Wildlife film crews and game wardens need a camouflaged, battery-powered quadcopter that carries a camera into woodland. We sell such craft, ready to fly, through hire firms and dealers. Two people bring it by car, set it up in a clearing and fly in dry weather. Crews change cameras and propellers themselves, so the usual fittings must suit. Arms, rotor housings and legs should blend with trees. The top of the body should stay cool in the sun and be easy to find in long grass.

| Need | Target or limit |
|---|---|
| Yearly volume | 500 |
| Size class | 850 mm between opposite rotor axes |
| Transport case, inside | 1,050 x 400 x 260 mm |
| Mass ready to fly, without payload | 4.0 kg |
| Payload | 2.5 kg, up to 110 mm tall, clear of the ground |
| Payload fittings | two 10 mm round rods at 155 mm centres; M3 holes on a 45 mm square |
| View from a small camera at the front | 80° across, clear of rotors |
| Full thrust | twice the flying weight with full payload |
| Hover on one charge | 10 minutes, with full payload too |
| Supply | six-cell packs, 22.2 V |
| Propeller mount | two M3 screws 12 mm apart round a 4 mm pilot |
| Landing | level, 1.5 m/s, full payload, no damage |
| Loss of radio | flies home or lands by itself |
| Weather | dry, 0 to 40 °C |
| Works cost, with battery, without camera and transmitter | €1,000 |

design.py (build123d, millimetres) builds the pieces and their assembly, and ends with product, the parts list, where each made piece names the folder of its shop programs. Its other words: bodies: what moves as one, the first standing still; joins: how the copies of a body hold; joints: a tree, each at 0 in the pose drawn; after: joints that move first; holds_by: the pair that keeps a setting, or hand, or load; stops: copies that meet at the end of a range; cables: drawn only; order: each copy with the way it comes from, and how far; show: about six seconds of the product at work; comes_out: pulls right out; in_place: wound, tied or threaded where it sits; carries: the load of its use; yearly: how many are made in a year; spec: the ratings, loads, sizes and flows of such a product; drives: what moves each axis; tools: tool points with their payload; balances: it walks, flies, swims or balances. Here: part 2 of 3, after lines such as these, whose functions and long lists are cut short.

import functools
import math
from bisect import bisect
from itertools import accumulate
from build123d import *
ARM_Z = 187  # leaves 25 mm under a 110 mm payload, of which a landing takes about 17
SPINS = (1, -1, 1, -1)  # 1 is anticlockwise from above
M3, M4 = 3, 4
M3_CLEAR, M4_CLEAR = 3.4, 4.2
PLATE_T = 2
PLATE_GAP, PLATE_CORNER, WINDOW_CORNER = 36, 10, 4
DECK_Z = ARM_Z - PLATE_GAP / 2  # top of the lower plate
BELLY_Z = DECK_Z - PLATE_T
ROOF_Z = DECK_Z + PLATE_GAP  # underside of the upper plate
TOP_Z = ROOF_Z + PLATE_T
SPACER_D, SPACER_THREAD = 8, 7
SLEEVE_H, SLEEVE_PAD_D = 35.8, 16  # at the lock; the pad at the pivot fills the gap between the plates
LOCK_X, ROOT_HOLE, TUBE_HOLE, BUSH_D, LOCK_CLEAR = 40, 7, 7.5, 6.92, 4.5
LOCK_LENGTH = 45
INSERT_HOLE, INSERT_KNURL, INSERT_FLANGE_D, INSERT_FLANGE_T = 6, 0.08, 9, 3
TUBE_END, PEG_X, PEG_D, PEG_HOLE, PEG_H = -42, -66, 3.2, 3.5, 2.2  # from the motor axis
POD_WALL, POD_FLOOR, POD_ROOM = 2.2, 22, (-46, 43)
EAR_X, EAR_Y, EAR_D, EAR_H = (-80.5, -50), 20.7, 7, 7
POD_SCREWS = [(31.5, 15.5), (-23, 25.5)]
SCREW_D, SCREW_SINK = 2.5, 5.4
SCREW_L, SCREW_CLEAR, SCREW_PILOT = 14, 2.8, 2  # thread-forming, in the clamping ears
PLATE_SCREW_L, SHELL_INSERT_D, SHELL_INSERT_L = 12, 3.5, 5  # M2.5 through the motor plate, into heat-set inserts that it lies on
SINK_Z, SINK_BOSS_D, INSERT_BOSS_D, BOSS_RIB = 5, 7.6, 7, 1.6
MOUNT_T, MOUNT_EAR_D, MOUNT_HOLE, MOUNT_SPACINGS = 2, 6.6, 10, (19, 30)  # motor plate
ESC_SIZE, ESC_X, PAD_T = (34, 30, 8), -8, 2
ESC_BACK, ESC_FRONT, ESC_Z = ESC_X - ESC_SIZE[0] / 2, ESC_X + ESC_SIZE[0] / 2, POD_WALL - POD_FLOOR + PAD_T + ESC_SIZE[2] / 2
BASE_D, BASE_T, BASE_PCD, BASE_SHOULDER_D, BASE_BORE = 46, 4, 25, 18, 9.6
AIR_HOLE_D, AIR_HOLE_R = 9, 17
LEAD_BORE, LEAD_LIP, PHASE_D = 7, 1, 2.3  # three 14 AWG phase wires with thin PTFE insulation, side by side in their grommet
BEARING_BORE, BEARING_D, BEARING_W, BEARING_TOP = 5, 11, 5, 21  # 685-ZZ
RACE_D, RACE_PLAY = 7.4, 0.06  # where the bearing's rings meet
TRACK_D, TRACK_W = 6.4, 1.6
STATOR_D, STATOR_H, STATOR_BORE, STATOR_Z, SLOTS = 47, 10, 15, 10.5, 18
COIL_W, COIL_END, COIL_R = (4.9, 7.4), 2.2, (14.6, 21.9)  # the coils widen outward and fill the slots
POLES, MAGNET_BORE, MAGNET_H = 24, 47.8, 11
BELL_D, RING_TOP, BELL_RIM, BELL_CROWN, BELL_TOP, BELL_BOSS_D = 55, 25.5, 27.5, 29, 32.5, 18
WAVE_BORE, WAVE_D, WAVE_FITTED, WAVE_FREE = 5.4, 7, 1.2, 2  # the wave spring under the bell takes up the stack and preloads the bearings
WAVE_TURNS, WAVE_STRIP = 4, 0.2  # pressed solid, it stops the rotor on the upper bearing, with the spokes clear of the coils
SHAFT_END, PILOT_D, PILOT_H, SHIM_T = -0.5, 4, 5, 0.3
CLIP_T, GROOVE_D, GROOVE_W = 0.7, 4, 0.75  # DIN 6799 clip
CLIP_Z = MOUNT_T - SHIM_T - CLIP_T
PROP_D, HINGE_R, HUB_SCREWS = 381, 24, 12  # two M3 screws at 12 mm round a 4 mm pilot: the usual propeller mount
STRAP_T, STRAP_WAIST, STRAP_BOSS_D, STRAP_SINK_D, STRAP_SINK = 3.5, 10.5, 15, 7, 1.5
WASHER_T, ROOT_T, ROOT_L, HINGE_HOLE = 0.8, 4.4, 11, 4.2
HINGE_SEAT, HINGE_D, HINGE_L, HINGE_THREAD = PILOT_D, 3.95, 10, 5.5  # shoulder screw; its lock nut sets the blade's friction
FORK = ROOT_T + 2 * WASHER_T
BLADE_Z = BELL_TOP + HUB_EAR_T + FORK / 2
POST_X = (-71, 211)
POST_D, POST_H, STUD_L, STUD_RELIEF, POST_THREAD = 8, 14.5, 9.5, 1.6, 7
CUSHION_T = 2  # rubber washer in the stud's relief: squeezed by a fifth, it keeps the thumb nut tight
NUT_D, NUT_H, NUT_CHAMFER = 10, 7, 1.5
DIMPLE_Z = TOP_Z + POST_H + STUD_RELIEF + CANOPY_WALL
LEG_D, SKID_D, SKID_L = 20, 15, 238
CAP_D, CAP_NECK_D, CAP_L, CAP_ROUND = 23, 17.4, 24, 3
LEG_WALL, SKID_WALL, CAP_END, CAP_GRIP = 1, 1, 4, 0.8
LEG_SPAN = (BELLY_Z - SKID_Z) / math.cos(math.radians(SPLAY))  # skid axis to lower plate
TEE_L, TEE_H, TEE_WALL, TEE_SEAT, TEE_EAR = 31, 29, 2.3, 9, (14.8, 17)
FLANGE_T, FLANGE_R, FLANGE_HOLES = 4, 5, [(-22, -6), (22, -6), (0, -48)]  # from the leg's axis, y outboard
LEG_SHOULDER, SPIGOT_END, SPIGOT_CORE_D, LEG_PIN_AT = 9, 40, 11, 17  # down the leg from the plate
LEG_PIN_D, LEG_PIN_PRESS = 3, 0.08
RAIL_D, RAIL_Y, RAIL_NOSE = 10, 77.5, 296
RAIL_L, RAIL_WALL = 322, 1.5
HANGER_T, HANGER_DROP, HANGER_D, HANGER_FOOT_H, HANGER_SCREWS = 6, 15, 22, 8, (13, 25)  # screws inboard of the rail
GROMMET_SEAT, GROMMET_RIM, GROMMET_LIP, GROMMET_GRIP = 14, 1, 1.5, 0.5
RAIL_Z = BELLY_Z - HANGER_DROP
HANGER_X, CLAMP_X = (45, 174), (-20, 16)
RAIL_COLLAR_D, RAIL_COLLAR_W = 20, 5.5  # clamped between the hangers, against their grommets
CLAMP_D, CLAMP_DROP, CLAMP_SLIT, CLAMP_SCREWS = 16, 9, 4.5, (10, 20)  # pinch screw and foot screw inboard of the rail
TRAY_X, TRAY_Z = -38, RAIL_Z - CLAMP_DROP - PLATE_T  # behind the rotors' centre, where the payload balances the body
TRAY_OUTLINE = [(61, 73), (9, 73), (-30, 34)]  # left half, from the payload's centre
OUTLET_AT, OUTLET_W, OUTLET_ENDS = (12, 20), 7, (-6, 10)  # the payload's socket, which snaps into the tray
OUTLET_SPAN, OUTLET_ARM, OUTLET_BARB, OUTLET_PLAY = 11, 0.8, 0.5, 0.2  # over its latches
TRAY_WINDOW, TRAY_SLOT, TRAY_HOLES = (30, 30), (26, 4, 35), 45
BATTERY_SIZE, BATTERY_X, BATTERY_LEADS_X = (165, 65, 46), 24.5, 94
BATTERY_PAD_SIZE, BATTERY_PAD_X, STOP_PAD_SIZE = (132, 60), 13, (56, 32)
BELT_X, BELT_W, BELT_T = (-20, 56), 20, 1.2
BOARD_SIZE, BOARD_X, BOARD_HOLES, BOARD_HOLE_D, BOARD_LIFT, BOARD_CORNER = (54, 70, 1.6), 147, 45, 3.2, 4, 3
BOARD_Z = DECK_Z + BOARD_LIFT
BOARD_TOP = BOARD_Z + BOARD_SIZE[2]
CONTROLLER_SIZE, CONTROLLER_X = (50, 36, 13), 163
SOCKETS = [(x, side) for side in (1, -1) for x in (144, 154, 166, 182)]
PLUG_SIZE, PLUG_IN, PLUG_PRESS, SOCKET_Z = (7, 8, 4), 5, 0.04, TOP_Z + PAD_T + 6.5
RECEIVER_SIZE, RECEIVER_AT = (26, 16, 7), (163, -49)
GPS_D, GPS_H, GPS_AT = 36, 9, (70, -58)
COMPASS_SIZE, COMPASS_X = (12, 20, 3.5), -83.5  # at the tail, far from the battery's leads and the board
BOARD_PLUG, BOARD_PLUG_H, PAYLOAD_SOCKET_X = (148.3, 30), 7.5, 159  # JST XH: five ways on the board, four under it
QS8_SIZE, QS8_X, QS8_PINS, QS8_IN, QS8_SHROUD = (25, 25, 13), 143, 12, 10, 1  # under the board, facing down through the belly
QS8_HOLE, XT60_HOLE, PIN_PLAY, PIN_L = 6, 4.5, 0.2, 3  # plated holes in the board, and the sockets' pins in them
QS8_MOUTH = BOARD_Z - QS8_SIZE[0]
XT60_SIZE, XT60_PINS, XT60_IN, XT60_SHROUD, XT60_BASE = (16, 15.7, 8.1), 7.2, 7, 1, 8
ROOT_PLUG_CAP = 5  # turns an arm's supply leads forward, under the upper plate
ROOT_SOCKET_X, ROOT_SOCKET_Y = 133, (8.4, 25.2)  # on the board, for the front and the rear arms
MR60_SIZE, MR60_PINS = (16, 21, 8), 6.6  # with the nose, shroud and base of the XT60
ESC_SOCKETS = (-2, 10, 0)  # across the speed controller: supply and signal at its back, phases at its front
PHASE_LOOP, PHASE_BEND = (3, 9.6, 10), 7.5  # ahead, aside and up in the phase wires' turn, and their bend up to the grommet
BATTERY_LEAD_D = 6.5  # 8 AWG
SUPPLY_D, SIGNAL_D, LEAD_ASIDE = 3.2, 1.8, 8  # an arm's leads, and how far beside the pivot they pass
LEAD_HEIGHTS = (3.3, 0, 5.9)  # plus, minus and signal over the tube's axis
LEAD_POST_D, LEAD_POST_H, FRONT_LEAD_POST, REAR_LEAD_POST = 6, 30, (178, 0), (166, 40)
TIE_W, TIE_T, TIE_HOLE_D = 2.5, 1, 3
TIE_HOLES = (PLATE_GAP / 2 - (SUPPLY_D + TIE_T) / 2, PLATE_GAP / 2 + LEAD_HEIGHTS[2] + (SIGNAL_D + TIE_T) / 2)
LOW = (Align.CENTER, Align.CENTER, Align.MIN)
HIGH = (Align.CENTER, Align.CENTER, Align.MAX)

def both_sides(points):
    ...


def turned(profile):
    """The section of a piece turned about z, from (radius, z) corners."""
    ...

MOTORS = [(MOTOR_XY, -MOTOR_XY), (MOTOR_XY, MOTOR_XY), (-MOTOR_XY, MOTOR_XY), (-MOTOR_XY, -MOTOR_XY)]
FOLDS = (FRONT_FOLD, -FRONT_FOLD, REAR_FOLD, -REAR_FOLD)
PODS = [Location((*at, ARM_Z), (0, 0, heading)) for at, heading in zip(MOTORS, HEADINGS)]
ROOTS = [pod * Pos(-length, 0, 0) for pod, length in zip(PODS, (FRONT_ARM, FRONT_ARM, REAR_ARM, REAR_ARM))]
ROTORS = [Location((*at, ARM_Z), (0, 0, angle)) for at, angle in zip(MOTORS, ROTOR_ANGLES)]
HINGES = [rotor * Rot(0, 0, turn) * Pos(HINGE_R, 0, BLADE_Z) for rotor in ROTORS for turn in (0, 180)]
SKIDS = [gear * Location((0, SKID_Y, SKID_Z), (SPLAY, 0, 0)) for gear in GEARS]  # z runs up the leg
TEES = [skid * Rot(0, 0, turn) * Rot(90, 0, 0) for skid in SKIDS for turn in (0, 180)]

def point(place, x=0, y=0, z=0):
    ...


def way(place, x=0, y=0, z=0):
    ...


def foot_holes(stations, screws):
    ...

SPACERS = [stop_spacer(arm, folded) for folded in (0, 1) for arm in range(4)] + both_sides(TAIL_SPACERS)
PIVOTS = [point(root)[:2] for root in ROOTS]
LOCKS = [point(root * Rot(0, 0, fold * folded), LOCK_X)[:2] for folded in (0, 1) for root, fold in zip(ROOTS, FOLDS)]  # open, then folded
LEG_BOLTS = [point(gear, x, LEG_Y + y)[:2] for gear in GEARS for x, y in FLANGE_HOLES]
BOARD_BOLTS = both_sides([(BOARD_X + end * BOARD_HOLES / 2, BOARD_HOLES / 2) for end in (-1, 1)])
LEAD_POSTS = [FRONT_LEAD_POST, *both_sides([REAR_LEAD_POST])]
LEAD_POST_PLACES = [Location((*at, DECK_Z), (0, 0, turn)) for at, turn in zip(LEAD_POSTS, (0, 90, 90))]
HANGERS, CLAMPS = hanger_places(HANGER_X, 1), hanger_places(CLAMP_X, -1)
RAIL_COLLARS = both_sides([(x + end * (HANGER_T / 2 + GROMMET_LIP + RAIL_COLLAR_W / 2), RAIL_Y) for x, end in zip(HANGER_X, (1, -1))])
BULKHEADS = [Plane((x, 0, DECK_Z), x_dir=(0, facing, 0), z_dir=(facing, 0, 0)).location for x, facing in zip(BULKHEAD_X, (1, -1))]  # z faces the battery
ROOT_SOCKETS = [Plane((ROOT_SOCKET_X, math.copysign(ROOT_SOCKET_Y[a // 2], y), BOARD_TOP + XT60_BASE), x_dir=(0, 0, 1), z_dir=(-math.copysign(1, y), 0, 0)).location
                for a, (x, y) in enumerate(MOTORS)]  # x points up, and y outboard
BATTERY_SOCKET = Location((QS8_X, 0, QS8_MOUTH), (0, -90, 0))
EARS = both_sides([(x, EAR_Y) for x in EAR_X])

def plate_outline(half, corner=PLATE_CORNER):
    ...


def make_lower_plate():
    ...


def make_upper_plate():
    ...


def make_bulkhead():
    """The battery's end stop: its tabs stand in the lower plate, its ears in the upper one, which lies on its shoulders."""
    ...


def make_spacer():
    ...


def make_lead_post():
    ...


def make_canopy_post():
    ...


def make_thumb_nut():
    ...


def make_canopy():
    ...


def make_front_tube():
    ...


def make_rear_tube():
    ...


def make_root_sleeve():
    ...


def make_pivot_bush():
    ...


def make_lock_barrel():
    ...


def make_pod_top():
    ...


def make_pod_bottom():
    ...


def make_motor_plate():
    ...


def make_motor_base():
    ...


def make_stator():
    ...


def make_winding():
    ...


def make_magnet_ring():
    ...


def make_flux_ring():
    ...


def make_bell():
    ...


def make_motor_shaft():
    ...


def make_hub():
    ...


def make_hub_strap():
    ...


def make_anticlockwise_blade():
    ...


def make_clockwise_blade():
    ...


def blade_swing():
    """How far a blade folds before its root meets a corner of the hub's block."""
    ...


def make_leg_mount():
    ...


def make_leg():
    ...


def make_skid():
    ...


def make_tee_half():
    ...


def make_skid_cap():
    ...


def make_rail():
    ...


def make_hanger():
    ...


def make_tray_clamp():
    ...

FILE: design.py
def make_payload_tray():
    with BuildPart() as tray:
        with BuildSketch():
            add(plate_outline(TRAY_OUTLINE, WINDOW_CORNER))
            RectangleRounded(*TRAY_WINDOW, WINDOW_CORNER, mode=Mode.SUBTRACT)
            with GridLocations(0, 2 * TRAY_SLOT[2], 1, 2):
                SlotOverall(*TRAY_SLOT[:2], mode=Mode.SUBTRACT)
            with Locations((OUTLET_AT[0] - TRAY_X, OUTLET_AT[1])):
                Rectangle(OUTLET_W + OUTLET_PLAY, OUTLET_SPAN + OUTLET_PLAY, mode=Mode.SUBTRACT)
        extrude(amount=PLATE_T)
        with Locations(*[(x - TRAY_X, y) for x, y in foot_holes(CLAMP_X, CLAMP_SCREWS)]):
            Hole(M3_CLEAR / 2)
        with GridLocations(TRAY_HOLES, TRAY_HOLES, 2, 2):
            Hole(M3_CLEAR / 2)
    return tray.part


# ---- Electrics
def make_power_board():
    with BuildPart() as board:
        with BuildSketch():
            RectangleRounded(*BOARD_SIZE[:2], BOARD_CORNER)
        extrude(amount=BOARD_SIZE[2])
        with GridLocations(BOARD_HOLES, BOARD_HOLES, 2, 2):
            Hole(BOARD_HOLE_D / 2)
        with Locations((QS8_X - BOARD_X, 0)), GridLocations(0, QS8_PINS, 1, 2):
            Hole(QS8_HOLE / 2)
        with Locations(*both_sides([(ROOT_SOCKET_X - BOARD_X, y) for y in ROOT_SOCKET_Y])), GridLocations(0, XT60_PINS, 1, 2):
            Hole(XT60_HOLE / 2)
    return board.part


def pad(length, width):
    """Adhesive foam."""
    with BuildPart() as foam:
        with BuildSketch():
            RectangleRounded(length, width, 3)
        extrude(amount=PAD_T)
    return foam.part


def make_small_pad():
    return pad(*RECEIVER_SIZE[:2])


def make_controller_pad():
    return pad(*CONTROLLER_SIZE[:2])


def make_battery_pad():
    return pad(*BATTERY_PAD_SIZE)


def make_stop_pad():
    return pad(*STOP_PAD_SIZE)


# ---- Bought parts
def case(size, corner):
    with BuildPart() as box:
        Box(*size, align=LOW)
        fillet(box.edges().filter_by(Axis.X), corner)
    return box.part


def make_battery():
    return case(BATTERY_SIZE, 3)


def make_speed_controller():
    with BuildPart() as controller:
        add(case(ESC_SIZE, 2))
        for size, end, y in ((XT60_SIZE, -1, ESC_SOCKETS[0]), (MR60_SIZE, 1, ESC_SOCKETS[2])):
            with Locations((end * ESC_SIZE[0] / 2, y, ESC_SIZE[2] / 2)):
                add(Solid.extrude(keyed_section(size, XT60_SHROUD).face(), (-end * XT60_IN, 0, 0)), mode=Mode.SUBTRACT)
        with Locations(Location((-ESC_SIZE[0] / 2, ESC_SOCKETS[1], ESC_SIZE[2] / 2), (0, 0, 90))):
            signal_socket()
    return controller.part


def signal_socket():
    Box(PLUG_SIZE[0] - PLUG_PRESS, 2 * PLUG_IN, PLUG_SIZE[2], mode=Mode.SUBTRACT)
    with Locations((0, 0, PLUG_SIZE[2] / 2)):
        Box(2, 2 * PLUG_IN, 1.6, mode=Mode.SUBTRACT)


def make_receiver():
    return case(RECEIVER_SIZE, 1)


def make_compass():
    return case(COMPASS_SIZE, 1)


def make_satellite_module():
    with BuildPart() as module:
        Cylinder(GPS_D / 2, GPS_H, align=LOW)
        fillet(module.edges().sort_by(Axis.Z)[-1], 3)
    return module.part


def make_flight_controller():
    with BuildPart() as controller:
        with BuildSketch():
            RectangleRounded(*CONTROLLER_SIZE[:2], 2)
        extrude(amount=CONTROLLER_SIZE[2])
        chamfer(controller.edges().group_by(Axis.Z)[-1], 1)
        with Locations(*[(x - CONTROLLER_X, side * CONTROLLER_SIZE[1] / 2, SOCKET_Z - TOP_Z - PAD_T) for x, side in SOCKETS]):
            signal_socket()
    return controller.part


def make_signal_plug():
    with BuildPart() as plug:
        Box(*PLUG_SIZE)
        with Locations((0, 0, PLUG_SIZE[2] / 2)):
            Box(1.8, PLUG_SIZE[1], 1.4)  # key
    return plug.part


def keyed_section(size, inset):
    """The outline of an XT, MR or QS connector: two corners are cut off, on the side of its minus pole."""
    with BuildSketch(Plane.YZ) as section:
        Rectangle(size[1] - 2 * inset, size[2] - 2 * inset)
        chamfer(section.vertices().group_by(Axis.X)[-1], size[2] / 4 - inset / 2)
    return section.sketch


def male_half(size, depth, shroud):
    """A connector whose shroud opens toward -x at x = 0."""
    with BuildPart() as half:
        extrude(keyed_section(size, 0), size[0], dir=(1, 0, 0))
        extrude(keyed_section(size, shroud), depth, dir=(1, 0, 0), mode=Mode.SUBTRACT)
    return half.part


def female_half(size, depth, shroud, body):
    """A connector whose nose goes into the other half's shroud."""
    with BuildPart() as half:
        extrude(keyed_section(size, 0), body, dir=(-1, 0, 0))
        extrude(keyed_section(size, shroud - PLUG_PRESS / 2), depth, dir=(1, 0, 0))
    return half.part


def make_battery_socket():
    with BuildPart() as socket:
        add(male_half(QS8_SIZE, QS8_IN, QS8_SHROUD))
        with Locations(Plane.YZ.offset(QS8_SIZE[0])), GridLocations(QS8_PINS, 0, 2, 1):
            Cylinder((QS8_HOLE - PIN_PLAY) / 2, PIN_L, align=LOW)
    return socket.part


def make_battery_plug():
    return female_half(QS8_SIZE, QS8_IN, QS8_SHROUD, QS8_SIZE[0] - QS8_IN)


def make_root_socket():
    with BuildPart() as socket:
        add(female_half(XT60_SIZE, XT60_IN, XT60_SHROUD, XT60_BASE))
        with Locations(Plane.YZ.offset(-XT60_BASE)), GridLocations(XT60_PINS, 0, 2, 1):
            Cylinder((XT60_HOLE - PIN_PLAY) / 2, PIN_L, align=HIGH)
    return socket.part


def make_root_plug():
    return male_half((XT60_SIZE[0] + ROOT_PLUG_CAP, *XT60_SIZE[1:]), XT60_IN, XT60_SHROUD)


def make_payload_socket():
    """A panel connector: its flange lies on the tray, and two latches catch under it."""
    (mouth, back), body, latch = OUTLET_ENDS, OUTLET_W / 2, OUTLET_SPAN / 2
    root, tip = latch - OUTLET_ARM, latch + OUTLET_BARB
    with BuildPart() as socket:
        with BuildSketch(Plane.YZ):
            Polygon((0, mouth), (latch, mouth), (latch, -2), (tip, 0), (latch, 0), (latch, PLATE_T - 0.4), (root, PLATE_T - 0.4), (root, mouth + 1), (body, mouth + 1),
                    (body, PLATE_T), (tip + 1, PLATE_T), (tip + 1, PLATE_T + 1), (body, PLATE_T + 1), (body, back), (0, back), align=None)
            mirror(about=Plane.YZ)
        extrude(amount=body, both=True)
        with Locations((0, 0, mouth)):
            Box(OUTLET_W - 1.6, OUTLET_W - 1.6, PLUG_IN, align=LOW, mode=Mode.SUBTRACT)
    return socket.part


def make_supply_plug():
    return female_half(XT60_SIZE, XT60_IN, XT60_SHROUD, XT60_BASE)


def make_phase_plug():
    return female_half(MR60_SIZE, XT60_IN, XT60_SHROUD, XT60_BASE)


def cable_tie(left, right):
    """A tie through a lead post's two holes, drawn up round the leads that lie left and right of the post."""
    width, height, middle = LEAD_POST_D + left + right, TIE_HOLES[1] - TIE_HOLES[0] - TIE_T, sum(TIE_HOLES) / 2
    with BuildPart() as tie:
        with BuildSketch(Plane.YZ):
            with Locations(((left - right) / 2, middle)):
                RectangleRounded(width + 2 * TIE_T, height + 2 * TIE_T, TIE_T + 0.4)
                RectangleRounded(width, height, 0.4, mode=Mode.SUBTRACT)
        extrude(amount=TIE_W / 2, both=True)
        with Locations((0, -LEAD_POST_D / 2 - right - 1.6, middle)):
            Box(4.4, 3, 4)  # head
    return tie.part


def make_front_tie():
    return cable_tie(SUPPLY_D, SUPPLY_D)


def make_rear_tie():
    return cable_tie(SUPPLY_D, 0)


def make_battery_belt():
    width, height = BATTERY_SIZE[1], BATTERY_SIZE[2] + PAD_T + PLATE_T
    with BuildPart() as belt:
        with BuildSketch(Plane.YZ):
            with Locations((0, height / 2)):
                RectangleRounded(width + 2 * BELT_T, height + 2 * BELT_T, 2 + BELT_T)
                RectangleRounded(width, height, 2, mode=Mode.SUBTRACT)
        extrude(amount=BELT_W / 2, both=True)
    return belt.part


def rubber_grommet(bore, seat, groove, lip):
    with BuildPart() as grommet:
        half, inner, root, rim = groove / 2, bore / 2, seat / 2, seat / 2 + GROMMET_RIM
        revolve(turned([(inner, -half - lip), (rim, -half - lip), (rim, -half), (root, -half), (root, half), (rim, half), (rim, half + lip), (inner, half + lip)]))
    return grommet.part


def make_grommet():
    return rubber_grommet(RAIL_D - GROMMET_GRIP, GROMMET_SEAT, HANGER_T, GROMMET_LIP)


def make_lead_grommet():
    return rubber_grommet(LEAD_BORE, AIR_HOLE_D, MOUNT_T + BASE_T, LEAD_LIP)


def ring(bore, outside, height):
    with BuildPart() as part:
        Cylinder(outside / 2, height, align=LOW)
        Hole(bore / 2)
    return part.part


def make_bearing_inner_ring():
    with BuildPart() as inner:
        add(ring(BEARING_BORE, RACE_D - RACE_PLAY, BEARING_W))
        with Locations((0, 0, (BEARING_W - TRACK_W) / 2)):
            add(ring(TRACK_D, RACE_D, TRACK_W), mode=Mode.SUBTRACT)
    return inner.part


def make_bearing_outer_ring():
    with BuildPart() as outer:
        add(ring(RACE_D, BEARING_D, BEARING_W))
        with Locations((0, 0, (BEARING_W - TRACK_W + RACE_PLAY) / 2)):
            add(ring(TRACK_D + RACE_PLAY, BEARING_D, TRACK_W - RACE_PLAY))
    return outer.part


def make_leg_pin():
    with BuildPart() as spring_pin:
        add(ring(LEG_PIN_D - 1.2, LEG_PIN_D + LEG_PIN_PRESS, LEG_D))
        Box(LEG_PIN_D, 0.4, LEG_D, align=(Align.MIN, Align.CENTER, Align.MIN), mode=Mode.SUBTRACT)
    return spring_pin.part


def make_rail_collar():
    with BuildPart() as collar:
        Cylinder(RAIL_COLLAR_D / 2, RAIL_COLLAR_W)
        chamfer(collar.edges().filter_by(GeomType.CIRCLE), 0.3)
        Hole(RAIL_D / 2)
        Box(RAIL_COLLAR_D, 1, RAIL_COLLAR_W, align=(Align.MIN, Align.CENTER, Align.CENTER), mode=Mode.SUBTRACT)
    return collar.part


def make_clip():
    with BuildPart() as clip:
        add(ring(GROOVE_D, 9, CLIP_T))
        Box(5, 3.3, 2, align=(Align.MIN, Align.CENTER, Align.CENTER), mode=Mode.SUBTRACT)
    return clip.part


def screw(d, length, head_d, head_h, crown, key):
    """A screw with a hexagon socket; crown rounds the head's edge."""
    with BuildPart() as part:
        Cylinder(head_d / 2, head_h, align=LOW)
        fillet(part.edges().sort_by(Axis.Z)[-1], crown)
        Cylinder(d / 2, length, align=HIGH)
        chamfer(part.edges().sort_by(Axis.Z)[0], d * 0.12)
        with BuildSketch(Plane.XY.offset(head_h)):
            RegularPolygon(key / 2, 6, major_radius=False)
        extrude(amount=-head_h * 0.65, mode=Mode.SUBTRACT)
    return part.part


def button_screw(d, length):
    return screw(d, length, 1.9 * d, 0.55 * d, 0.45 * d, 2 if d == M3 else 2.5)


def make_shell_screw():
    with BuildPart() as part:
        revolve(turned([(0, -SCREW_L), (0.25, -SCREW_L), (SCREW_D / 2, 2 - SCREW_L), (SCREW_D / 2, 0), (2.38, 0), (2.38, 1.2), (1.65, 2.05), (0, 2.05)]))
        with Locations((0, 0, 2.05)):
            Box(2.4, 0.6, 2, mode=Mode.SUBTRACT)
            Box(0.6, 2.4, 2, mode=Mode.SUBTRACT)
    return part.part


def make_shell_insert():
    with BuildPart() as insert:
        Cylinder(SHELL_INSERT_D / 2, SHELL_INSERT_L, align=HIGH)
        Hole(SCREW_D / 2)
    return insert.part


def make_blade_screw():
    with BuildPart() as part:
        add(screw(M3, HINGE_L + HINGE_THREAD, 6.5, STRAP_SINK, 0.4, 2))
        Cylinder(HINGE_D / 2, HINGE_L, align=HIGH)
    return part.part


def make_lock_insert():
    with BuildPart() as insert:
        Cylinder((INSERT_HOLE + INSERT_KNURL) / 2, PLATE_T - 0.1, align=LOW)
        Cylinder(INSERT_FLANGE_D / 2, INSERT_FLANGE_T, align=HIGH)
        Hole(M4 / 2)
    return insert.part


def lock_nut(d, flats, body, height):
    with BuildPart() as nut:
        with BuildSketch():
            RegularPolygon(flats / 2, 6, major_radius=False)
        extrude(amount=body)
        Cylinder(flats * 0.46, height, align=LOW)
        Hole(d / 2)
    return nut.part


if __name__ == "__main__":
    FLIP = Rot(180, 0, 0)
    lower_plate, upper_plate, spacer, post, thumb_nut, canopy = make_lower_plate(), make_upper_plate(), make_spacer(), make_canopy_post(), make_thumb_nut(), make_canopy()
    front_tube, rear_tube, sleeve, bush, barrel = make_front_tube(), make_rear_tube(), make_root_sleeve(), make_pivot_bush(), make_lock_barrel()
    pod_top, pod_bottom, motor_plate = make_pod_top(), make_pod_bottom(), make_motor_plate()
    base, stator, winding, magnets, flux_ring = make_motor_base(), make_stator(), make_winding(), make_magnet_ring(), make_flux_ring()
    bell, shaft, clip, shim = make_bell(), make_motor_shaft(), make_clip(), ring(BEARING_BORE, 7, SHIM_T)
    inner_ring, outer_ring = make_bearing_inner_ring(), make_bearing_outer_ring()
    hub, strap, left_blade, right_blade = make_hub(), make_hub_strap(), make_anticlockwise_blade(), make_clockwise_blade()
    leg_mount, leg, skid, tee, cap = make_leg_mount(), make_leg(), make_skid(), make_tee_half(), make_skid_cap()
    rail, hanger, grommet, small_pad, esc = make_rail(), make_hanger(), make_grommet(), make_small_pad(), make_speed_controller()
    frame_screw, motor_screw, leg_bolt, board_bolt, hub_screw, clamp_screw = (button_screw(M3, length) for length in (8, 6, 12, 14, 16, 20))
    pivot_bolt, lock_screw = screw(M4, 50, 7, M4, 0.4, 3), button_screw(M4, LOCK_LENGTH)
    shell_screw, blade_screw, washer = make_shell_screw(), make_blade_screw(), ring(4.3, 9, WASHER_T)
    plate_screw, shell_insert = screw(SCREW_D, PLATE_SCREW_L, 4.5, SCREW_D, 0.25, 2), make_shell_insert()
    m3_nut, m4_nut, board_spacer = lock_nut(M3, 5.5, 2.4, 4), lock_nut(M4, 7, 3.2, 5), ring(BOARD_HOLE_D, 6, BOARD_LIFT)
    belt, signal_plug, leg_pin, lead_grommet = make_battery_belt(), make_signal_plug(), make_leg_pin(), make_lead_grommet()
    lock_insert, cushion, lead_post, rear_tie, supply_plug = make_lock_insert(), ring(M4 - 1, POST_D, CUSHION_T), make_lead_post(), make_rear_tie(), make_supply_plug()
    bulkhead, stop_pad, tray_clamp, rail_collar = make_bulkhead(), make_stop_pad(), make_tray_clamp(), make_rail_collar()
    root_socket, root_plug, phase_plug, wave_spring = make_root_socket(), make_root_plug(), make_phase_plug(), ring(WAVE_BORE, WAVE_D, WAVE_FITTED)
    bearing_heights = (MOUNT_T, BEARING_TOP - BEARING_W)
    floor = POD_WALL - POD_FLOOR

    assembly = Compound(children=[
        Location((0, 0, BELLY_Z)) * lower_plate,  # Lower plate-1
        Location((0, 0, ROOF_Z)) * upper_plate,  # Upper plate-1
        *[Location((*at, DECK_Z)) * spacer for at in SPACERS],  # Spacer
        *[place * bulkhead for place in BULKHEADS],  # Bulkhead
        *[place * Pos(0, PLATE_GAP - STOP_PAD_SIZE[1] / 2, PLATE_T / 2) * stop_pad for place in BULKHEADS],  # Stop pad
        *[Location((*at, BELLY_Z)) * FLIP * frame_screw for at in SPACERS],  # Frame screw
        *[Location((*at, TOP_Z)) * frame_screw for at in SPACERS],  # Frame screw
        *[Location((*at, DECK_Z)) * frame_screw for at in foot_holes(HANGER_X, HANGER_SCREWS)],  # Frame screw
        *[Location((*at, TRAY_Z)) * FLIP * frame_screw for at in foot_holes(CLAMP_X, CLAMP_SCREWS[1:])],  # Frame screw
        *[Location((x, 0, ROOF_Z)) * FLIP * frame_screw for x in POST_X],  # Frame screw
        *[Location((x, 0, TOP_Z)) * post for x in POST_X],  # Canopy post
        *[Location((x, 0, TOP_Z + POST_H)) * cushion for x in POST_X],  # Canopy cushion

        Location((0, 0, 0)) * canopy,  # Canopy-1
        *[Location((x, 0, DIMPLE_Z)) * thumb_nut for x in POST_X],  # Thumb nut
        *[root * front_tube for root in ROOTS[:2]],  # Front tube
        *[root * rear_tube for root in ROOTS[2:]],  # Rear tube
        *[root * sleeve for root in ROOTS],  # Root sleeve
        *[Location((*at, DECK_Z)) * bush for at in PIVOTS],  # Pivot bush
        *[Location((*at, TOP_Z)) * pivot_bolt for at in PIVOTS],  # Pivot bolt
        *[Location((*at, BELLY_Z)) * FLIP * m4_nut for at in PIVOTS],  # Pivot nut
        *[root * Pos(LOCK_X, 0, -SLEEVE_H / 2) * barrel for root in ROOTS],  # Lock barrel
        *[Location((*at, BELLY_Z)) * lock_insert for at in LOCKS],  # Lock insert
        *[Location((*at, TOP_Z)) * lock_screw for at in LOCKS[:4]],  # Lock screw
        *[pod * pod_top for pod in PODS],  # Pod top
        *[pod * FLIP * pod_bottom for pod in PODS],  # Pod bottom
        *[pod * Pos(*at, EAR_H) * shell_screw for pod in PODS for at in EARS],  # Shell screw
        *[pod * Pos(*at, SINK_Z) * plate_screw for pod in PODS for at in both_sides(POD_SCREWS)],  # Plate screw
        *[pod * Pos(*at) * shell_insert for pod in PODS for at in both_sides(POD_SCREWS)],  # Shell insert
        *[pod * motor_plate for pod in PODS],  # Motor plate
        *[pod * Pos(ESC_X, 0, floor) * small_pad for pod in PODS],  # Small pad
        *[pod * Pos(ESC_X, 0, floor + PAD_T) * esc for pod in PODS],  # Speed controller
        *[pod * Pos(ESC_BACK, ESC_SOCKETS[0], ESC_Z) * supply_plug for pod in PODS],  # Supply plug
        *[pod * Location((ESC_FRONT, ESC_SOCKETS[2], ESC_Z), (0, 180, 0)) * phase_plug for pod in PODS],  # Phase plug
        *[pod * base for pod in PODS],  # Motor base
        *[pod * Rot(0, 0, 45 + 90 * k) * Pos(BASE_PCD / 2, 0, 0) * FLIP * motor_screw for pod in PODS for k in range(4)],  # Motor screw
        *[pod * Pos(-AIR_HOLE_R, 0, (MOUNT_T + BASE_T) / 2) * lead_grommet for pod in PODS],  # Lead grommet
        *[pod * Pos(0, 0, STATOR_Z) * stator for pod in PODS],  # Stator
        *[pod * Pos(0, 0, STATOR_Z) * winding for pod in PODS],  # Winding
        *[pod * Pos(0, 0, z) * outer_ring for pod in PODS for z in bearing_heights],  # Bearing outer ring
        *[rotor * Pos(0, 0, z) * inner_ring for rotor in ROTORS for z in bearing_heights],  # Bearing inner ring
        *[rotor * shaft for rotor in ROTORS],  # Motor shaft
        *[rotor * Pos(0, 0, MOUNT_T - SHIM_T) * shim for rotor in ROTORS],  # Shim
        *[rotor * Pos(0, 0, CLIP_Z) * clip for rotor in ROTORS],  # Shaft clip
        *[rotor * Pos(0, 0, BEARING_TOP) * wave_spring for rotor in ROTORS],  # Wave spring
        *[rotor * bell for rotor in ROTORS],  # Bell
        *[rotor * flux_ring for rotor in ROTORS],  # Flux ring
        *[rotor * Pos(0, 0, STATOR_Z + (STATOR_H - MAGNET_H) / 2) * magnets for rotor in ROTORS],  # Magnet ring
        *[rotor * Pos(0, 0, BELL_TOP) * hub for rotor in ROTORS],  # Hub
        *[rotor * Pos(0, 0, BLADE_Z + FORK / 2) * strap for rotor in ROTORS],  # Hub strap
        *[rotor * Pos(side * HUB_SCREWS / 2, 0, BLADE_Z + FORK / 2 + STRAP_T - STRAP_SINK) * hub_screw for rotor in ROTORS for side in (1, -1)],  # Hub screw
        *[hinge * Pos(0, 0, FORK / 2 + STRAP_T - STRAP_SINK) * blade_screw for hinge in HINGES],  # Blade screw
        *[hinge * Pos(0, 0, z) * washer for hinge in HINGES for z in (-FORK / 2, ROOT_T / 2)],  # Blade washer
        *[hinge * left_blade for k, hinge in enumerate(HINGES) if SPINS[k // 2] > 0],  # Anticlockwise blade
        *[hinge * right_blade for k, hinge in enumerate(HINGES) if SPINS[k // 2] < 0],  # Clockwise blade
        *[place * Pos(0, 0, LEG_SPAN) * leg_mount for place in SKIDS],  # Leg mount
        *[Location((*at, DECK_Z)) * leg_bolt for at in LEG_BOLTS],  # Leg bolt
        *[Location((*at, BELLY_Z - FLANGE_T)) * FLIP * m3_nut for at in LEG_BOLTS],  # Lock nut
        *[place * leg for place in SKIDS],  # Leg
        *[place * Location((-LEG_D / 2, 0, LEG_SPAN - LEG_PIN_AT), (0, 90, 0)) * leg_pin for place in SKIDS],  # Leg pin
        *[place * skid for place in SKIDS],  # Skid
        *[place * tee for place in TEES],  # Tee half
        *[place * Pos(*TEE_EAR, EAR_H) * shell_screw for place in TEES],  # Shell screw
        *[place * Rot(0, turn, 0) * Pos(0, 0, SKID_L / 2 + CAP_END - CAP_L) * cap for place in SKIDS for turn in (90, -90)],  # Skid cap
        *[Location((RAIL_NOSE - RAIL_L, side * RAIL_Y, RAIL_Z)) * rail for side in (1, -1)],  # Rail
        *[place * hanger for place in HANGERS],  # Hanger
        *[place * grommet for place in HANGERS],  # Grommet
        *[Location((*at, RAIL_Z), (0, 90, 0)) * rail_collar for at in RAIL_COLLARS],  # Rail collar
        *[place * tray_clamp for place in CLAMPS],  # Tray clamp
        *[Location((*at, TRAY_Z)) * FLIP * clamp_screw for at in foot_holes(CLAMP_X, CLAMP_SCREWS[:1])],  # Clamp screw
        Location((TRAY_X, 0, TRAY_Z)) * make_payload_tray(),  # Payload tray-1
        Location((*OUTLET_AT, TRAY_Z)) * make_payload_socket(),  # Payload socket-1
        Location((BOARD_X, 0, BOARD_Z)) * make_power_board(),  # Power board-1
        *[place * root_socket for place in ROOT_SOCKETS],  # Root socket
        *[place * root_plug for place in ROOT_SOCKETS],  # Root plug
        *[Location((*at, DECK_Z)) * board_spacer for at in BOARD_BOLTS],  # Board spacer
        *[Location((*at, BOARD_TOP)) * board_bolt for at in BOARD_BOLTS],  # Board bolt
        *[Location((*at, BELLY_Z)) * FLIP * m3_nut for at in BOARD_BOLTS],  # Lock nut
        *[hinge * Pos(0, 0, BELL_TOP - BLADE_Z) * FLIP * m3_nut for hinge in HINGES],  # Lock nut
        *[place * lead_post for place in LEAD_POST_PLACES],  # Lead post
        *[Location((*at, BELLY_Z)) * FLIP * frame_screw for at in LEAD_POSTS],  # Frame screw
        LEAD_POST_PLACES[0] * make_front_tie(),  # Front tie-1
        *[place * rear_tie for place in LEAD_POST_PLACES[1:]],  # Rear tie
        Location((CONTROLLER_X, 0, TOP_Z)) * make_controller_pad(),  # Controller pad-1
        Location((CONTROLLER_X, 0, TOP_Z + PAD_T)) * make_flight_controller(),  # Flight controller-1
        *[Location((x, side * (CONTROLLER_SIZE[1] / 2 - PLUG_IN + PLUG_SIZE[1] / 2), SOCKET_Z)) * signal_plug for x, side in SOCKETS],  # Signal plug
        *[pod * Location((ESC_BACK + PLUG_IN - PLUG_SIZE[1] / 2, ESC_SOCKETS[1], ESC_Z), (0, 0, 90)) * signal_plug for pod in PODS],  # Signal plug
        *[Location((*at, TOP_Z)) * small_pad for at in (RECEIVER_AT, GPS_AT)],  # Small pad
        Location((COMPASS_X, 0, TOP_Z), (0, 0, 90)) * small_pad,  # Small pad-7
        Location((*RECEIVER_AT, TOP_Z + PAD_T)) * make_receiver(),  # Receiver-1
        Location((*GPS_AT, TOP_Z + PAD_T)) * make_satellite_module(),  # Satellite module-1
        Location((COMPASS_X, 0, TOP_Z + PAD_T)) * make_compass(),  # Compass-1
        BATTERY_SOCKET * make_battery_socket(),  # Battery socket-1
        BATTERY_SOCKET * make_battery_plug(),  # Battery plug-1
        Location((BATTERY_PAD_X, 0, DECK_Z)) * make_battery_pad(),  # Battery pad-1
        Location((BATTERY_X, 0, DECK_Z + PAD_T)) * make_battery(),  # Battery-1
        *[Location((x, 0, BELLY_Z)) * belt for x in BELT_X],  # Battery belt
    ])


UP, DOWN, AHEAD, ASTERN = (0, 0, 1), (0, 0, -1), (1, 0, 0), (-1, 0, 0)
ARMS = range(4)
NAMES = ("front right", "front left", "rear left", "rear right")
TUBES = ("Front tube-1", "Front tube-2", "Rear tube-1", "Rear tube-2")
BLADES = [f"{'Anticlockwise' if SPINS[k // 2] > 0 else 'Clockwise'} blade-{k // 4 * 2 + k % 2 + 1}" for k in range(8)]
TIES = ["Front tie-1", "Rear tie-1", "Rear tie-2"]
CANOPY_LIFT, NUT_TURNS, LOCK_TURNS = 70, 9, 65
GREEN, CAMOUFLAGE = "#5f7a50 plastic", "#3f5f2a paint"
RED, BLACK, RED_SCREW = "#a3141a anodised aluminium", "#1c1c1e anodised aluminium", "#a3141a paint"


def one(piece, k):
    return f"{piece}-{k + 1}"


def several(piece, first, count):
    return [one(piece, k) for k in range(first, first + count)]


def made(name, material, finish, **more):
    return {name: {"folder": name.lower().replace(" ", "_"), "material": material, "finish": finish, **more}}


def bought(name, what, finish=None, **more):
    return {name: {"bought": what, **({"finish": finish} if finish else {}), **more}}


def thread(male, d, pitch, start, end):
    return {"male": male, "d": d, "pitch": pitch, "from": start, "to": end}


def put(copies, side=None, travel=30):
    return {"put": [copies] if isinstance(copies, str) else copies, **({"from": side, "travel": travel} if side else {})}


def group(name, *steps):
    return {"group": name, "steps": list(steps)}


def arm_copies(a):
    single = ("Root sleeve", "Lock barrel", "Pod top", "Pod bottom", "Motor plate", "Small pad", "Speed controller", "Supply plug", "Phase plug", "Motor base",
              "Lead grommet", "Stator", "Winding")
    return [TUBES[a], *(one(p, a) for p in single), one("Signal plug", len(SOCKETS) + a),
            *(c for p in ("Shell screw", "Plate screw", "Shell insert", "Motor screw") for c in several(p, 4 * a, 4)), *several("Bearing outer ring", 2 * a, 2)]


def rotor_copies(a):
    single = ("Motor shaft", "Shim", "Shaft clip", "Wave spring", "Bell", "Flux ring", "Magnet ring", "Hub", "Hub strap")
    return [*(one(p, a) for p in single), *(c for p in ("Bearing inner ring", "Hub screw", "Blade screw") for c in several(p, 2 * a, 2)),
            *several("Blade washer", 4 * a, 4), *several("Lock nut", 10 + 2 * a, 2)]


def arm_joins(a):
    pairs = [("Small pad", "Pod bottom", "glue"), ("Small pad", "Speed controller", "glue"), ("Stator", "Motor base", "glue"),
             ("Lock barrel", "Root sleeve", "glue"), ("Motor shaft", "Bell", "press"), ("Flux ring", "Bell", "glue"), ("Magnet ring", "Flux ring", "glue"),
             ("Shaft clip", "Motor shaft", "snap"), ("Supply plug", "Speed controller", "press"), ("Phase plug", "Speed controller", "press"),
             ("Root plug", "Root socket", "press")]
    return [*([one(p, a), one(q, a), how] for p, q, how in pairs),
            [one("Signal plug", len(SOCKETS) + a), one("Speed controller", a), "press"], [one("Root socket", a), "Power board-1", "solder"],
            *([insert, one("Pod bottom", a), "press"] for insert in several("Shell insert", 4 * a, 4)),
            [TUBES[a], one("Root sleeve", a), "glue"], [TUBES[a], one("Pod top", a), "clamp"], [TUBES[a], one("Pod bottom", a), "clamp"],
            *([ring, one("Motor base", a), "press"] for ring in several("Bearing outer ring", 2 * a, 2))]


def gear_joins(g):
    return [[one("Leg", g), one("Leg mount", g), "glue"], [one("Leg pin", g), one("Leg mount", g), "press"],
            *([one(tube, g), half, "clamp"] for tube in ("Leg", "Skid") for half in several("Tee half", 2 * g, 2)),
            *([cap, one("Skid", g), "press"] for cap in several("Skid cap", 2 * g, 2))]


def arm_joints(a):
    name, swing = NAMES[a], blade_swing()
    # The lock screw goes into a second insert when the arm is folded, and the canopy then goes on again
    return [{"name": f"{name} lock", "type": "screw", "pitch": 0.7, "on": "frame", "moves": f"{name} lock", "at": (*LOCKS[a], TOP_Z), "axis": UP,
             "range": [0, 360 * LOCK_TURNS], "comes_out": True, "after": {"canopy": CANOPY_LIFT}},
            {"name": f"{name} arm", "type": "hinge", "on": "frame", "moves": f"{name} arm", "at": point(ROOTS[a]), "axis": UP, "range": sorted((0, FOLDS[a])),
             "after": {"canopy": CANOPY_LIFT, f"{name} lock": 360 * LOCK_TURNS}, "holds_by": ["Upper plate-1", one("Root sleeve", a)]},
            {"name": f"{name} rotor", "type": "hinge", "on": f"{name} arm", "moves": f"{name} rotor", "at": point(ROTORS[a], z=STATOR_Z), "axis": UP},
            *({"name": f"blade {k + 1}", "type": "hinge", "on": f"{name} rotor", "moves": f"blade {k + 1}", "at": point(HINGES[k]), "axis": UP, "range": [-swing, swing],
               "holds_by": [one("Blade washer", 2 * k), BLADES[k]]} for k in (2 * a, 2 * a + 1))]


def arm_steps(a):
    name, inward = NAMES[a], way(ROOTS[a], -1)
    bearings = [[one("Bearing outer ring", k), one("Bearing inner ring", k)] for k in (2 * a, 2 * a + 1)]
    washers = several("Blade washer", 4 * a, 4)
    # No press force passes through the balls: the bearings go into the base by their outer rings, and the shaft, pressed into its bell, slides through them.
    return [group(f"{name} bell", put(one("Bell", a)), put(one("Motor shaft", a), DOWN), put(one("Flux ring", a), DOWN), put(one("Magnet ring", a), DOWN)),
            group(f"{name} motor", put(one("Motor base", a)), put(bearings[0], DOWN, 10), put(bearings[1], UP, 10),
                  put([one("Stator", a), one("Winding", a)], UP, 30), put(one("Wave spring", a), UP, 20), put(f"@{name} bell", UP),
                  put(one("Shim", a), DOWN, 5), put(one("Shaft clip", a), way(ROTORS[a], -1), 30),
                  put(one("Motor plate", a), DOWN, 10), put(several("Motor screw", 4 * a, 4), DOWN, 10), put(one("Lead grommet", a), DOWN, 12)),
            group(f"{name} tube", put(TUBES[a]), put(one("Root sleeve", a), inward, 65), put(one("Lock barrel", a), UP, 40)),
            group(f"{name} controller", put(one("Speed controller", a)), put([one("Supply plug", a), one("Signal plug", len(SOCKETS) + a)], inward, XT60_IN + 1)),
            group(f"{name} arm", put(one("Pod bottom", a)), put(several("Shell insert", 4 * a, 4), UP, 8),
                  put(one("Small pad", a), UP), put(f"@{name} controller", UP), put(f"@{name} tube", UP, 40),
                  put(one("Phase plug", a), way(ROOTS[a], 1), XT60_IN + 0.5),  # while the motor lies beside the open pod, on the slack of its wires
                  put(f"@{name} motor", UP), put(one("Pod top", a), UP, 45), put(several("Shell screw", 4 * a, 4), UP), put(several("Plate screw", 4 * a, 4), UP)),
            group(f"{name} propeller", put(one("Hub", a)), put(washers[::2], UP, 10), put(BLADES[2 * a:2 * a + 2], UP, 20), put(washers[1::2], UP, 10),
                  put(one("Hub strap", a), UP, 10), put(several("Blade screw", 2 * a, 2), UP, 20), put(several("Lock nut", 10 + 2 * a, 2), DOWN, 10))]


def gear_steps(g):
    near, far, leg = way(TEES[2 * g], z=1), way(TEES[2 * g + 1], z=1), way(SKIDS[g], z=1)
    return group(f"gear {g + 1}", put(one("Tee half", 2 * g + 1)), put([one("Skid", g), one("Leg", g)], near), put(one("Tee half", 2 * g), near),
                 put(one("Shell screw", 16 + 2 * g), near), put(one("Shell screw", 17 + 2 * g), far),
                 put(one("Skid cap", 2 * g), way(SKIDS[g], 1)), put(one("Skid cap", 2 * g + 1), way(SKIDS[g], -1)),
                 put(one("Leg mount", g), leg, 40), put(one("Leg pin", g), AHEAD))


def lead(d, colour, *stations):
    return {"d": d, "finish": f"{colour} rubber", "through": [list(station) for station in stations]}


def arm_leads(a):
    """Supply pair and signal lead from the centre to the speed controller, and three phases from there to the winding."""
    body, root, pod, side = f"{NAMES[a]} arm", ROOTS[a], PODS[a], math.copysign(1, MOTORS[a][1])
    outward, rear = way(root, 1), a // 2
    aside = side * LEAD_ASIDE * (1 if rear else -1)  # the side of the pivot on which folding slackens the leads

    def centre(x, y, z, dx, dy, dz):
        return "frame", (x, side * y, z), (dx, side * dy, dz)

    def tied(d, z):
        off = (LEAD_POST_D + d) / 2
        return centre(REAR_LEAD_POST[0] - off, REAR_LEAD_POST[1], ARM_Z + z, -0.15, 1, 0) if rear else centre(FRONT_LEAD_POST[0], off, ARM_Z + z, *AHEAD)

    def along(z, midway, terminal, plug_out):
        return [(body, point(root, -3, aside, z), outward), (body, point(root, LOCK_X + 10, aside, z), outward), (body, point(pod, -160, *midway), outward),
                (body, point(pod, TUBE_END - 8, terminal * 0.6, -9), outward), (body, point(pod, ESC_BACK - plug_out, terminal, ESC_Z), outward)]

    leads, cap = [], BOARD_TOP + XT60_BASE + XT60_SIZE[0] + ROOT_PLUG_CAP / 2
    for colour, z, midway, pole in zip(("red", "black"), LEAD_HEIGHTS, ((-4, 0), (0, -4)), (-XT60_PINS / 2, XT60_PINS / 2)):
        y = ROOT_SOCKET_Y[rear] + pole
        under = centre(154, 28, ARM_Z + 5, 1, 0.2, -0.7) if rear else centre(158, 10, ARM_Z + 4, 1, -0.25, -0.5)  # the minus lead passes under the plus lead
        leads.append(lead(SUPPLY_D, colour, centre(ROOT_SOCKET_X + XT60_SIZE[2] / 2, y, cap, *AHEAD), *([under] if pole > 0 else []),
                          tied(SUPPLY_D, z), *along(z, midway, ESC_SOCKETS[0] + pole, XT60_BASE)))
    x, mouth, z = SOCKETS[2 - rear][0], CONTROLLER_SIZE[1] / 2 - PLUG_IN + PLUG_SIZE[1], LEAD_HEIGHTS[2]
    loop = [] if rear else [centre(x + 1, 19, ARM_Z + z + 2, 0, -1, 0)]
    leads.append(lead(SIGNAL_D, "white", centre(x, mouth, SOCKET_Z, 0, 1, 0), centre(x, 30, ROOF_Z, *DOWN), *loop, tied(SIGNAL_D, z),
                      *along(z, (5, 3), ESC_SOCKETS[1], PLUG_SIZE[1] - PLUG_IN)))
    back, (ahead, across, up) = way(pod, -1), PHASE_LOOP
    for colour, k in (("red", -1), ("yellow", 0), ("black", 1)):
        x, y = ESC_FRONT + XT60_BASE + ahead, ESC_SOCKETS[2] + k * MR60_PINS
        leads.append(lead(PHASE_D, colour, (body, point(pod, x - ahead, y, ESC_Z), outward), (body, point(pod, x, y, ESC_Z), outward),
                          (body, point(pod, x + math.hypot(across, up) / 2, y + across / 2, ESC_Z + up / 2), way(pod, *Vector(0, across, up).normalized())),
                          (body, point(pod, x, y + across, ESC_Z + up), back), (body, point(pod, PHASE_BEND - AIR_HOLE_R, k * PHASE_D, -LEAD_LIP - PHASE_BEND), back),
                          (body, point(pod, -AIR_HOLE_R, k * PHASE_D, -LEAD_LIP), UP), (body, point(pod, -AIR_HOLE_R, k * PHASE_D, STATOR_Z - COIL_END - 0.5), UP)))
    return leads


def centre_leads():
    """Battery to plug under the belly, board to payload socket, and the flight controller's supply, compass, satellite and receiver leads."""
    z, mouth, leads = SOCKET_Z - 2, CONTROLLER_SIZE[1] / 2 - PLUG_IN + PLUG_SIZE[1], []
    left, right, deck = (0, 1, 0), (0, -1, 0), TOP_Z + 1
    tail, radius = QS8_MOUTH - QS8_SIZE[0] + QS8_IN, (QS8_X - BATTERY_LEADS_X) / 2
    for colour, y in (("red", -QS8_PINS / 2), ("black", QS8_PINS / 2)):
        leads.append(lead(BATTERY_LEAD_D, colour, ("frame", (BATTERY_LEADS_X, y, DECK_Z + PAD_T), DOWN), ("frame", (BATTERY_LEADS_X, y, tail), DOWN),
                          ("frame", (QS8_X - radius, y, tail - radius), AHEAD), ("frame", (QS8_X, y, tail), UP)))
    (x, y), under, back = OUTLET_AT, BOARD_Z - BOARD_PLUG_H, TRAY_Z + OUTLET_ENDS[1]
    bend = y / 2
    return [*leads,
            lead(3, "black", ("frame", (PAYLOAD_SOCKET_X, 0, under), DOWN), ("frame", (PAYLOAD_SOCKET_X, bend, under - bend), left),
                 ("frame", (PAYLOAD_SOCKET_X - bend, y, under - bend), ASTERN), ("frame", (x + bend, y, back + bend), ASTERN), ("frame", (x, y, back), DOWN)),
            lead(2.4, "black", ("frame", (*BOARD_PLUG, BOARD_TOP + BOARD_PLUG_H), UP), ("frame", (SOCKETS[0][0], 34, ROOF_Z), UP),
                 ("frame", (SOCKETS[0][0], mouth, SOCKET_Z), right)),
            # The compass's lead is taped down along the deck; the tape isn't drawn
            lead(1.8, "white", ("frame", (COMPASS_X + 2, COMPASS_SIZE[1] / 2, TOP_Z + PAD_T + COMPASS_SIZE[2] / 2), left), ("frame", (-66, 38, deck), (1, 1, 0)),
                 ("frame", (-45, 47, deck), AHEAD), ("frame", (165, 47, deck), AHEAD), ("frame", (SOCKETS[3][0], mouth, SOCKET_Z), right)),
            lead(2.4, "black", ("frame", (GPS_AT[0] + GPS_D / 2, GPS_AT[1] + 1, z), AHEAD), ("frame", (115, -48, z), (4, 1, 0)),
                 ("frame", (SOCKETS[4][0], -mouth, SOCKET_Z), left)),
            lead(1.8, "white", ("frame", (RECEIVER_AT[0] + RECEIVER_SIZE[0] / 2, RECEIVER_AT[1], z), AHEAD), ("frame", (186, -40, z), left),
                 ("frame", (SOCKETS[7][0], -mouth, SOCKET_Z), left))]


def spin(turns):
    return {f"{name} rotor": 360 * turns * hand for name, hand in zip(NAMES, SPINS)}


def fold_blades(angle):
    return {f"blade {k + 1}": angle * (1 if k % 2 else -1) for k in range(8)}


product = {
    "name": "850 mm camera quadcopter",
    "yearly": 500,
    "pieces": {
        **made("Lower plate", "aluminium 7075-T6", BLACK),
        **made("Upper plate", "aluminium 7075-T6", BLACK),
        **made("Bulkhead", "aluminium 7075-T6", BLACK),
        **made("Payload tray", "aluminium 7075-T6", BLACK),
        **made("Front tube", "aluminium 6061-T6", CAMOUFLAGE),
        **made("Rear tube", "aluminium 6061-T6", CAMOUFLAGE),
        **made("Leg", "aluminium 7075-T6", CAMOUFLAGE),
        **made("Skid", "aluminium 7075-T6", CAMOUFLAGE),
        **made("Rail", "aluminium 7075-T6", "#4a4b4d anodised aluminium"),
        **made("Canopy", "ASA", "#f4f4f4 plastic"),
        **made("Pod top", "PA6-GF30", GREEN),
        **made("Pod bottom", "PA6-GF30", GREEN),
        **made("Tee half", "PA6-GF30", GREEN),
        **made("Root sleeve", "PA6-GF30", "black plastic"),
        **made("Leg mount", "PA6-GF30", "black plastic"),
        **made("Anticlockwise blade", "PA6-GF30", "black plastic"),
        **made("Clockwise blade", "PA6-GF30", "black plastic"),
        **made("Skid cap", "rubber EPDM", "black rubber"),
        **made("Spacer", "aluminium 6061-T6", RED, threads=[thread(False, M3, 0.5, (0, 0, 0), (0, 0, SPACER_THREAD)),
                                                            thread(False, M3, 0.5, (0, 0, PLATE_GAP), (0, 0, PLATE_GAP - SPACER_THREAD))]),
        **made("Canopy post", "aluminium 6061-T6", "aluminium", threads=[thread(True, M4, 0.7, (0, 0, POST_H + STUD_L), (0, 0, POST_H + STUD_RELIEF)),
                                                                         thread(False, M3, 0.5, (0, 0, 0), (0, 0, POST_THREAD))]),
        **made("Thumb nut", "aluminium 6061-T6", RED, threads=[thread(False, M4, 0.7, (0, 0, 0), (0, 0, NUT_H))]),
        **made("Pivot bush", "brass C360", "brass"),
        **made("Lock barrel", "aluminium 6061-T6", "aluminium"),
        **made("Lead post", "aluminium 6061-T6", RED, threads=[thread(False, M3, 0.5, (0, 0, 0), (0, 0, SPACER_THREAD))]),
        **made("Hanger", "aluminium 6061-T6", BLACK),
        **made("Tray clamp", "aluminium 6061-T6", BLACK),
        **made("Motor plate", "aluminium 6061-T6", BLACK),
        **made("Motor base", "aluminium 6061-T6", BLACK),
        **made("Bell", "aluminium 6061-T6", "aluminium"),
        **made("Flux ring", "mild steel S235", "black paint"),
        **made("Motor shaft", "stainless steel 420", "stainless steel"),
        **made("Hub", "aluminium 6061-T6", RED),
        **made("Hub strap", "aluminium 6061-T6", RED),
        **made("Small pad", "foam", "black rubber"),
        **made("Controller pad", "foam", "black rubber"),
        **made("Battery pad", "foam", "black rubber"),
        **made("Stop pad", "foam", "black rubber"),
        **made("Power board", "FR4", "green plastic"),
        **bought("Stator", "wound stator 4710 of a brushless motor, 18 slots, 440 rpm/V, 22.2 V 850 W", "steel", material="steel", grams=70),
        **bought("Winding", "wound stator 4710 of a brushless motor, 18 slots, 440 rpm/V, 22.2 V 850 W", "copper", material="copper", grams=48),
        **bought("Magnet ring", "rotor magnet set 52 x 48 x 11, 24 poles NdFeB N42SH", "nickel", material="steel", grams=23),
        **bought("Bearing outer ring", "BEARING 685"),
        **bought("Bearing inner ring", "BEARING 685"),
        **bought("Shim", "DIN 988 shim 5 x 7 x 0.3", "steel", material="steel"),
        **bought("Shaft clip", "DIN6799 4"),
        **bought("Wave spring", f"crest-to-crest wave spring {WAVE_BORE} x {WAVE_D}, {WAVE_TURNS} turns of {WAVE_STRIP} strip, free length {WAVE_FREE}, "
                 f"14 N at {WAVE_FITTED}, solid at {WAVE_TURNS * WAVE_STRIP}", "steel", material="spring steel", grams=0.1),
        **bought("Frame screw", "ISO7380 M3x8", "blackened steel"),
        **bought("Motor screw", "ISO7380 M3x6", "blackened steel"),
        **bought("Leg bolt", "ISO7380 M3x12", "blackened steel"),
        **bought("Board bolt", "ISO7380 M3x14", "blackened steel"),
        **bought("Hub screw", "ISO7380 M3x16", RED_SCREW),
        **bought("Pivot bolt", "ISO4762 M4x50", "blackened steel"),
        **bought("Clamp screw", "ISO7380 M3x20", "blackened steel"),
        **bought("Shell screw", "TAPPING 2.5x14", "stainless steel"),
        **bought("Plate screw", "ISO4762 M2.5x12", "blackened steel"),
        **bought("Shell insert", "INSERT M2.5x5"),
        **bought("Rail collar", "slit clamp collar 10 x 20 x 5.5 with M2 pinch screw", BLACK, material="aluminium"),
        **bought("Lock nut", "ISO10511 M3"),
        **bought("Pivot nut", "ISO10511 M4"),
        **bought("Blade washer", "NYLON M4", "black plastic"),
        **bought("Leg pin", "slotted spring pin ISO 8752 3 x 20", "blackened steel", material="steel"),
        **bought("Blade screw", "low-head shoulder screw 4 x 10, M3", RED_SCREW, material="steel",
                 threads=[thread(True, M3, 0.5, (0, 0, -HINGE_L), (0, 0, -HINGE_L - HINGE_THREAD))]),
        **bought("Lock screw", "button head socket screw M4x45", "stainless steel", material="steel",
                 threads=[thread(True, M4, 0.7, (0, 0, 0), (0, 0, -LOCK_LENGTH))]),
        **bought("Lock insert", "flanged knurled press-in nut M4 x 5, all-metal self-locking", "zinc steel", material="steel",
                 threads=[thread(False, M4, 0.7, (0, 0, -INSERT_FLANGE_T), (0, 0, PLATE_T - 0.1))]),
        **bought("Canopy cushion", "rubber EPDM washer 3 x 8 x 2", "black rubber", material="rubber"),
        **bought("Front tie", "cable tie 2.5 x 100", "black plastic", material="PA6", flexible=True),
        **bought("Rear tie", "cable tie 2.5 x 80", "black plastic", material="PA6", flexible=True),
        **bought("Supply plug", "XT60 connector, female half, 60 A", "yellow plastic", material="PA6", grams=3.5),
        **bought("Root socket", "XT60 connector for boards, upright, female half, 60 A", "yellow plastic", material="PA6", grams=3.5),
        **bought("Root plug", "XT60 connector with right-angle cap, male half, 60 A", "yellow plastic", material="PA6", grams=4.5),
        **bought("Phase plug", "MR60 three-pole connector, female half, 60 A", "yellow plastic", material="PA6", grams=5),
        **bought("Payload socket", "four-way snap-in panel connector, 3 mm pitch, 5 A", "black plastic", material="PA6", grams=1.5),
        **bought("Board spacer", "nylon spacer 3.2 x 6 x 4", "white plastic", material="PA6"),
        **bought("Grommet", "rubber grommet 9.5 x 14 x 6", "black rubber", material="rubber"),
        **bought("Lead grommet", "rubber grommet 7 x 9 x 6", "black rubber", material="rubber"),
        **bought("Speed controller", "brushless motor driver (ESC) 40 A, 25.2 V, with current limit, and XT60, MR60 and signal sockets", "black plastic",
                 material="ABS", grams=32),
        **bought("Flight controller", "flight controller 5 V 2 W with gyroscope, accelerometer and barometer", "#3a3d42 plastic", material="ABS", grams=38),
        **bought("Receiver", "2.4 GHz radio receiver 5 V 0.3 W", "black plastic", material="ABS", grams=6),
        **bought("Satellite module", "GNSS module 5 V 0.3 W", "black plastic", material="ABS", grams=20),
        **bought("Compass", "compass module, three axes, 5 V 0.05 W", "black plastic", material="ABS", grams=2),
        **bought("Signal plug", "keyed signal plug, 1.25 mm pitch", "white plastic", material="PA6"),
        **bought("Battery socket", "QS8 connector for boards, upright, male half, 180 A", "black plastic", material="PA6", grams=16),
        **bought("Battery plug", "QS8-S anti-spark connector, female half, 180 A", "black plastic", material="PA6", grams=20),
        **bought("Battery", "lithium polymer battery 6S 22.2 V 7000 mAh 30C, with 175 A fuse, protection circuit and thermistor", "#27476e plastic",
                 material="ABS", grams=1150),
        **bought("Battery belt", "hook-and-loop battery strap 20 x 300", "black fabric", material="fabric", grams=6),
    },
    "bodies": {
        "frame": ["Lower plate-1"],
        "canopy": ["Canopy-1"],
        **{f"thumb nut {k + 1}": [one("Thumb nut", k)] for k in (0, 1)},
        **{f"{NAMES[a]} lock": [one("Lock screw", a)] for a in ARMS},
        **{f"{NAMES[a]} arm": arm_copies(a) for a in ARMS},
        **{f"{NAMES[a]} rotor": rotor_copies(a) for a in ARMS},
        **{f"blade {k + 1}": [BLADES[k]] for k in range(8)},
    },

    # Screws in tapped metal are set with medium thread locker, and bolts have lock nuts; the locker is listed as no join
    "joins": [
        *(join for a in ARMS for join in arm_joins(a)),
        *(join for g in (0, 1) for join in gear_joins(g)),
        *([insert, "Lower plate-1", "press"] for insert in several("Lock insert", 0, len(LOCKS))),
        *([one("Grommet", k), one("Rail", k % 2), "press"] for k in range(4)),
        *([one("Grommet", k), one("Hanger", k), "snap"] for k in range(4)),
        *([one(piece, k), one("Rail", k % 2), "clamp"] for piece in ("Rail collar", "Tray clamp") for k in range(4)),
        *([one("Stop pad", k), one("Bulkhead", k), "glue"] for k in (0, 1)),
        *([plug, "Flight controller-1", "press"] for plug in several("Signal plug", 0, len(SOCKETS))),
        *([foam, copy, "glue"] for foam, unit in zip(["Controller pad-1", *several("Small pad", 4, 3)], ("Flight controller", "Receiver", "Satellite module", "Compass"))
          for copy in ("Upper plate-1", f"{unit}-1")),
        ["Battery socket-1", "Power board-1", "solder"],
        ["Payload socket-1", "Payload tray-1", "snap"],
        ["Battery plug-1", "Battery socket-1", "press"],  # every plug is held by its sprung contacts and pulls out by hand
        *([tie, one("Lead post", k), "tie"] for k, tie in enumerate(TIES)),
        ["Battery pad-1", "Lower plate-1", "glue"],
        *([belt, copy, "tie"] for belt in several("Battery belt", 0, 2) for copy in ("Battery-1", "Lower plate-1")),
    ],
    "joints": [
        *({"name": f"thumb nut {k + 1}", "type": "screw", "pitch": 0.7, "on": "frame", "moves": f"thumb nut {k + 1}", "at": (x, 0, DIMPLE_Z), "axis": UP,
           "range": [0, 360 * NUT_TURNS], "comes_out": True} for k, x in enumerate(POST_X)),
        {"name": "canopy", "type": "slide", "on": "frame", "moves": "canopy", "at": (POST_X[0], 0, DIMPLE_Z), "axis": UP, "range": [0, CANOPY_LIFT], "comes_out": True, "holds_by": "hand",
         "after": {"thumb nut 1": 360 * NUT_TURNS, "thumb nut 2": 360 * NUT_TURNS}},
        *(joint for a in ARMS for joint in arm_joints(a)),
    ],
    "stops": [
        {"joint": "canopy", "at": 0, "between": ["Canopy-1", "Canopy cushion-1"]},
        *({"joint": f"{NAMES[a]} arm", "at": FOLDS[a] * folded, "between": [one("Root sleeve", a), one("Spacer", a + 4 * folded)]} for a in ARMS for folded in (0, 1)),
        *({"joint": f"blade {k + 1}", "at": end * blade_swing(), "between": [BLADES[k], one("Hub", k // 2)]} for k in range(8) for end in (-1, 1)),
    ],
    # The motors are rated at 24 A. Their controllers limit them to 39 A, where the rotors lift twice the flying weight with the full payload.
    "drives": [{"joint": f"{NAMES[a]} rotor", "by": [one("Stator", a), one("Magnet ring", a)], "rated": 0.5, "peak": 0.82, "speed": 47100} for a in ARMS],
    "tools": [{"on": "Payload tray-1", "at": (TRAY_X, 0, TRAY_Z), "payload_kg": 2.5}],
    "carries": [{"on": ["Payload tray-1"], "newtons": 25}],
    "balances": True,  # it flies
